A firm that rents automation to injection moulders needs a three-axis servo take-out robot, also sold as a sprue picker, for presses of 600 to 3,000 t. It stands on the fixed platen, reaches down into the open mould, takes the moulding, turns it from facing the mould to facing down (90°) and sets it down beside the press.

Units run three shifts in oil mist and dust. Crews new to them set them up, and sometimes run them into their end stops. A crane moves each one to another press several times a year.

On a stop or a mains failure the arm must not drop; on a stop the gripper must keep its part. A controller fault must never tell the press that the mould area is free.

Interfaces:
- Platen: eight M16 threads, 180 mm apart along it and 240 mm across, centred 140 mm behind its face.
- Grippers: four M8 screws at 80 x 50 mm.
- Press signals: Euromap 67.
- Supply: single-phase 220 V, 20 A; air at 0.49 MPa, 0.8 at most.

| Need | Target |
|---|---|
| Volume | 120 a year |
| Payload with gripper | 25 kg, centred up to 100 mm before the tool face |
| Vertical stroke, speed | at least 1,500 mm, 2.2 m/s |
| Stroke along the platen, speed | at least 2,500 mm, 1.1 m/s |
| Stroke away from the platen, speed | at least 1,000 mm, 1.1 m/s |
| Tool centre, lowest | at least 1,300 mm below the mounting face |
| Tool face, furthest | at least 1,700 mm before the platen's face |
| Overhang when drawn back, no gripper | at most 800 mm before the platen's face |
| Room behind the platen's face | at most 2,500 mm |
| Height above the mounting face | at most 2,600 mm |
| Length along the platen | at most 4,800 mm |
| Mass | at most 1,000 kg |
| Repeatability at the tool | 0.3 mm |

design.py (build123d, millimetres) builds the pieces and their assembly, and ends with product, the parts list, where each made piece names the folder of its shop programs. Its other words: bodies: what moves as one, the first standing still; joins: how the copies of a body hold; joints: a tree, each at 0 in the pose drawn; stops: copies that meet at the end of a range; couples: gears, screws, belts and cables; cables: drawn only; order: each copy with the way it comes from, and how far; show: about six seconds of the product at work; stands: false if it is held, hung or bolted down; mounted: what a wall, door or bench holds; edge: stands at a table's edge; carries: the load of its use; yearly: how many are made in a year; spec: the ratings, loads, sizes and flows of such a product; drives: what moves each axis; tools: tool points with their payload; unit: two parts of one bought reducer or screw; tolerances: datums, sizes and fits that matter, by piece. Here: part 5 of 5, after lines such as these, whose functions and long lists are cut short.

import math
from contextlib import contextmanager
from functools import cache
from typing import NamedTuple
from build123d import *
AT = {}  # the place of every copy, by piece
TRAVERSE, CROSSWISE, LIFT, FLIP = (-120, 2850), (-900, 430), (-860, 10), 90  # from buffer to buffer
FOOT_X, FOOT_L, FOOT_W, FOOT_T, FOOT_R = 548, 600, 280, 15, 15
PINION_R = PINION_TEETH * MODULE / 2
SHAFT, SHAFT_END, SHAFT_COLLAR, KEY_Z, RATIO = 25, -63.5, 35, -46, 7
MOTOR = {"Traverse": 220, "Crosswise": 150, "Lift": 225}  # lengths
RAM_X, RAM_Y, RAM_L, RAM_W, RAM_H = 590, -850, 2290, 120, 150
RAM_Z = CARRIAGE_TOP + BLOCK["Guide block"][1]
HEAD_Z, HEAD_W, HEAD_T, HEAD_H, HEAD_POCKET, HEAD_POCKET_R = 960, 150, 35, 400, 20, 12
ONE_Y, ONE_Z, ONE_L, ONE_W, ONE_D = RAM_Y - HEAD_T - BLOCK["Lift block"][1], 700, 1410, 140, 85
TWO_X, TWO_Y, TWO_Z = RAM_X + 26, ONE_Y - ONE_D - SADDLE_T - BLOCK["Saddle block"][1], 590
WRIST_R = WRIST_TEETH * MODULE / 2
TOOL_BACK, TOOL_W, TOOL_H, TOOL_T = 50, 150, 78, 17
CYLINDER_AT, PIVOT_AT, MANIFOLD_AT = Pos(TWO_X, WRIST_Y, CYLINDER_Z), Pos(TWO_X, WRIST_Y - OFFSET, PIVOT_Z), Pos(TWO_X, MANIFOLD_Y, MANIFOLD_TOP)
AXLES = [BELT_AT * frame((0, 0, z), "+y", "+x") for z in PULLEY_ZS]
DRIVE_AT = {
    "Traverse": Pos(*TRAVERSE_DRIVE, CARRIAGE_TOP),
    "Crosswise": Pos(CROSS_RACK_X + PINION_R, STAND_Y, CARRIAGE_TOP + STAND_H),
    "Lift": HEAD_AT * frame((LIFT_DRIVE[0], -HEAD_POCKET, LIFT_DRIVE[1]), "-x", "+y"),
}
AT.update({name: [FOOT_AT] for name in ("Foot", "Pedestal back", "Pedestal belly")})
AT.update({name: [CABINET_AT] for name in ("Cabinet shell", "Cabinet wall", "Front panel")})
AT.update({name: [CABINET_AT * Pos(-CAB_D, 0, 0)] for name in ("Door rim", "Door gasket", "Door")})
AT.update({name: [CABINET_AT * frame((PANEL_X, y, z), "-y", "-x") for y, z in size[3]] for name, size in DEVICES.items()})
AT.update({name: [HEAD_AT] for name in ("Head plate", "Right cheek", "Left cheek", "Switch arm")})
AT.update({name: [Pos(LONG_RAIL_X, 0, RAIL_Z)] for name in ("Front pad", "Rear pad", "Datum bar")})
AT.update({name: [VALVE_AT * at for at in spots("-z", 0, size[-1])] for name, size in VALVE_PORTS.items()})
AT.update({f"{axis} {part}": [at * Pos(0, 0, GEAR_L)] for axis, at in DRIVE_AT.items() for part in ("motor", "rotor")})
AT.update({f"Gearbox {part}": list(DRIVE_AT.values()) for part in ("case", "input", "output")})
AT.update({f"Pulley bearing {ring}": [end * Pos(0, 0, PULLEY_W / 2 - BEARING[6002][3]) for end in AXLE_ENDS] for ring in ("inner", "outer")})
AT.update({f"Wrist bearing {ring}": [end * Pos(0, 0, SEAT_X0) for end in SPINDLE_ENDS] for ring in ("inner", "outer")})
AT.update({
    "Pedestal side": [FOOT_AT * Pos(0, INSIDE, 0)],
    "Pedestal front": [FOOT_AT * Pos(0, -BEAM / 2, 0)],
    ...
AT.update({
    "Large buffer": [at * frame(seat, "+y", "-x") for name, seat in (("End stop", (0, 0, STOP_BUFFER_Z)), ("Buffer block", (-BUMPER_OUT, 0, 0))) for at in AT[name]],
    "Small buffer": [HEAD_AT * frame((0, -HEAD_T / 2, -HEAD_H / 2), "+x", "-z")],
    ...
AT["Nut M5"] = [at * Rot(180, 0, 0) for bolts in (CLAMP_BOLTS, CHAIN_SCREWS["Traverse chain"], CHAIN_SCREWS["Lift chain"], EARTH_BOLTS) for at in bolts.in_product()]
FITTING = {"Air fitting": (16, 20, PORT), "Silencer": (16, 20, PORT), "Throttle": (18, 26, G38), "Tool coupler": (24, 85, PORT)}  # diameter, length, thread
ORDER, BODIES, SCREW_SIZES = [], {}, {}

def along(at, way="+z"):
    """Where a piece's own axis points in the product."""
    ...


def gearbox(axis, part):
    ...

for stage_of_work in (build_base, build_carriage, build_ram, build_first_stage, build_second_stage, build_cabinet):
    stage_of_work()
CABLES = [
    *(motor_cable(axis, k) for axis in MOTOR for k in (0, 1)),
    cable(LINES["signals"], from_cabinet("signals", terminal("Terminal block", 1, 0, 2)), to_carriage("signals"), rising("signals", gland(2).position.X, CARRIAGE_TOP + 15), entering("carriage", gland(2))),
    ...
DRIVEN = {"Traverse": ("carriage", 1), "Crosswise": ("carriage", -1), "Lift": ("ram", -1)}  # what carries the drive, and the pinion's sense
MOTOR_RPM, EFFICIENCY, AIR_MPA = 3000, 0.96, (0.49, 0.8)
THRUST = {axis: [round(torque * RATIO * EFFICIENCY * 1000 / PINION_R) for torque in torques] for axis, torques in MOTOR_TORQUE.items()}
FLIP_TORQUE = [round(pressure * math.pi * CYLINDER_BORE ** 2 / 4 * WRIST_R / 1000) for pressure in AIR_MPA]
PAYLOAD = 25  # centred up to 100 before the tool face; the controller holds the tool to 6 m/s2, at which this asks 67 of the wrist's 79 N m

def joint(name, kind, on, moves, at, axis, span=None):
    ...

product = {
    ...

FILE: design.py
    "joints": [
        joint("traverse", "slide", "frame", "carriage", AT["Carriage"][0], "+x", TRAVERSE),
        joint("crosswise", "slide", "carriage", "ram", Pos(RAM_X, 0, RAM_Z), "+y", CROSSWISE),
        joint("lift", "slide", "ram", "first stage", Pos(RAM_X, ONE_Y, HEAD_Z), "+z", LIFT),
        joint("telescope", "slide", "first stage", "second stage", Pos(TWO_X, TWO_Y, HEAD_Z), "+z", LIFT),
        joint("flip", "hinge", "second stage", "hand", PIVOT_AT, "+x", (0, FLIP)),
        joint("piston", "slide", "second stage", "piston", CYLINDER_AT, "+z", (0, WRIST_R * math.radians(FLIP))),
        *(joint(f"{axis.lower()} {part}", "hinge", body, f"{axis.lower()} {part}", DRIVE_AT[axis], along(DRIVE_AT[axis])) for axis, (body, *_) in DRIVEN.items() for part in ("pinion", "rotor")),
        *(joint(pulley, "hinge", "first stage", pulley, at, "+x") for pulley, at in zip(("lower pulley", "upper pulley"), AXLES)),
    ],
    "stops": [
        *({"joint": "traverse", "at": end, "between": ["Carriage-1", f"Large buffer-{n}"]} for n, end in enumerate(TRAVERSE, 1)),
        *({"joint": "crosswise", "at": end, "between": [f"Ram stop-{n}", f"Large buffer-{n + 2}"]} for n, end in enumerate(CROSSWISE[::-1], 1)),
        {"joint": "lift", "at": LIFT[1], "between": ["Stop bar-1", "Small buffer-1"]},
        {"joint": "lift", "at": LIFT[0], "between": ["Down stop-1", "Drop buffer-1"]},
        *({"joint": "flip", "at": end, "between": ["Wrist lever-2", f"Stop screw-{n}"]} for n, end in enumerate((0, FLIP), 1)),
    ],
    "couples": [
        *({"follows": f"{axis.lower()} pinion", "drive": axis.lower(), "ratio": sense * math.degrees(1 / PINION_R), "between": [f"Pinion-{n}", f"{axis} rack-1"]}
          for n, (axis, (_, sense)) in enumerate(DRIVEN.items(), 1)),
        *({"follows": f"{axis.lower()} rotor", "drive": f"{axis.lower()} pinion", "ratio": RATIO, "between": [gearbox(axis, "input"), gearbox(axis, "output")], "unit": True} for axis in MOTOR),
        # The belt's back run is fast to the head and its front run to the second stage, which so travels twice as far as the first.
        {"follows": "lower pulley", "drive": "lift", "between": ["Pulley-1", "Joint clamp-1"], "belt": "Belt-1"},
        {"follows": "upper pulley", "drive": "lower pulley", "between": ["Pulley-2", "Pulley-1"], "belt": "Belt-1"},
        {"follows": "telescope", "drive": "lower pulley", "between": ["Belt clamp-1", "Pulley-1"], "belt": "Belt-1"},
        {"follows": "piston", "drive": "flip", "ratio": math.radians(WRIST_R), "between": ["Wrist rack-1", "Wrist pinion-1"]},
    ],
    "drives": [  # the rated thrust holds to two thirds of the top speed; above it the motors keep their power, which still lifts 1,520 N against the loaded arm's 1,400
        *({"joint": axis.lower(), "by": [f"{axis} motor-1", f"{axis} rotor-1"], "rated": rated, "peak": peak, "speed": round(MOTOR_RPM / 60 / RATIO * 2 * math.pi * PINION_R), "brake": axis == "Lift"}
          for axis, (rated, peak) in THRUST.items()),
        {"joint": "flip", "by": ["Cylinder-1", "Piston-1"], "rated": FLIP_TORQUE[0], "peak": FLIP_TORQUE[1], "speed": FLIP},
    ],
    "tools": [{"on": "Tool plate-1", "at": tuple((AT["Tool plate"][0] * Pos(0, 0, TOOL_T)).position), "payload_kg": PAYLOAD}],
    # 220 V, 20 A: mains inlet > main switch > breaker 25 A > filter > contactor > terminal block 1 > three servo drives (12 A, 25 A peak each). The level axes brake into their drives' own resistors, the lift into the one outside.
    # 24 V, 5 A: filter > power supply > controller with its sensors and the gripper's valves, safety relay, fan and lamp; safety relay > relay board (fuse 2 A) and flip valve.
    # Earth: mains inlet > lug on the cabinet's wall, which is bolted bare to the beam > terminal block, panel and drives > lug on the door; each motor by its power cable.
    # Motors: traverse 8 A on drive 1, crosswise 5.6 A on drive 2, lift 11 A on drive 3, each by a power cable (4 x 1.5 mm2) and an encoder cable.
    # Lift brake, 24 V 1 A: relay K1 of the relay board, by two more cores of the lift's power cable; a 33 V clamp lets it close fast.
    # From the press (Euromap 67): mould open, mould closed, ejector back, ejector forward, automatic and reject go from the press socket to the controller's inputs. The arm enters only on mould open.
    # To the press: K2 mould area free, K3 enable mould closing, K4 and K5 enable ejector back and forward, K6 robot in use. The press needs K2 and K3 to close; both are force-guided and read back.
    # K2's coil is fed by the two area switches alone (arm up, or carriage over the zone rail), not by the controller. K3 closes only once a vacuum switch or a gripper's sensor reports the part.
    # Signal cable (24 x 0.14 mm2): terminal block 2 > junction box (three home and overtravel switches, two area switches) > valve terminal > tool socket (reed switches, vacuum switches, gripper).
    # An overtravel switch has its drive brake at peak torque. The controller also reads the arm-up switch, and so stops a lift that rises onto it faster than its ramp allows.
    # Counted from arm up, the first dog at the lift's switch on the way down is the check dog, and the second is overtravel. The lift runs on past the check dog unless it is too fast there or its encoder disagrees.
    # The air pressure sensor has its own socket. Hot resistor: its thermal switch opens the safety relay's feedback loop.
    # Safety relay, two channels each: stop button, pendant's stop and enabling switch, guard gate, the press's stop and its guards. It passes the robot's stop on to the press.
    # On a stop it at once cuts the flip valve, which centres and holds the wrist, and has the drives brake; after 0.3 s it cuts the relay board, so that the brake closes;
    # after 0.5 s it takes the drives' torque off and drops the contactor, whose mirror contact it checks. Without mains the drives short their motors. The gripper keeps its part.
    # Air, 0.49 MPa: shut-off and vent valve > filter regulator > valve terminal > the cylinder's two throttles, and two vacuum and two grip passages of the manifold.
    "cables": CABLES,
    "order": ORDER,
    "show": [
        {"move": {"lift": -600, "crosswise": -250}, "seconds": 1.1},
        {"move": {"crosswise": -450}, "seconds": 0.5},
        {"move": {"crosswise": -250}, "seconds": 0.5},
        {"move": {"lift": 0}, "seconds": 1.1},
        {"move": {"traverse": 1500, "crosswise": 250, "flip": FLIP}, "seconds": 1.9},
        {"move": {"lift": -240}, "seconds": 0.7},
        {"move": {"lift": 0}, "seconds": 0.7},
        {"move": {"traverse": 0, "crosswise": 0, "flip": 0}, "seconds": 1.9},
    ],
    "carries": [{"on": ["Tool plate-1"], "newtons": round(PAYLOAD * 9.81)}],
    "stands": False,
    "mounted": ["Foot-1"],
    "edge": [0, -1, FOOT_W / 2],  # the fixed platen's face: the arm goes down in front of it
    "spec": {
        "grams": 900000,
        "volts": 220,
        "flows": [{"of": "air", "bar": 10 * AIR_MPA[0], "bore": 5, "in": tuple(inlet.position), "out": tuple((outlet * Pos(0, 0, FITTING["Tool coupler"][1] - 5)).position)}
                  for inlet, outlet in zip(AT["Air fitting"], AT["Tool coupler"])],
    },
}
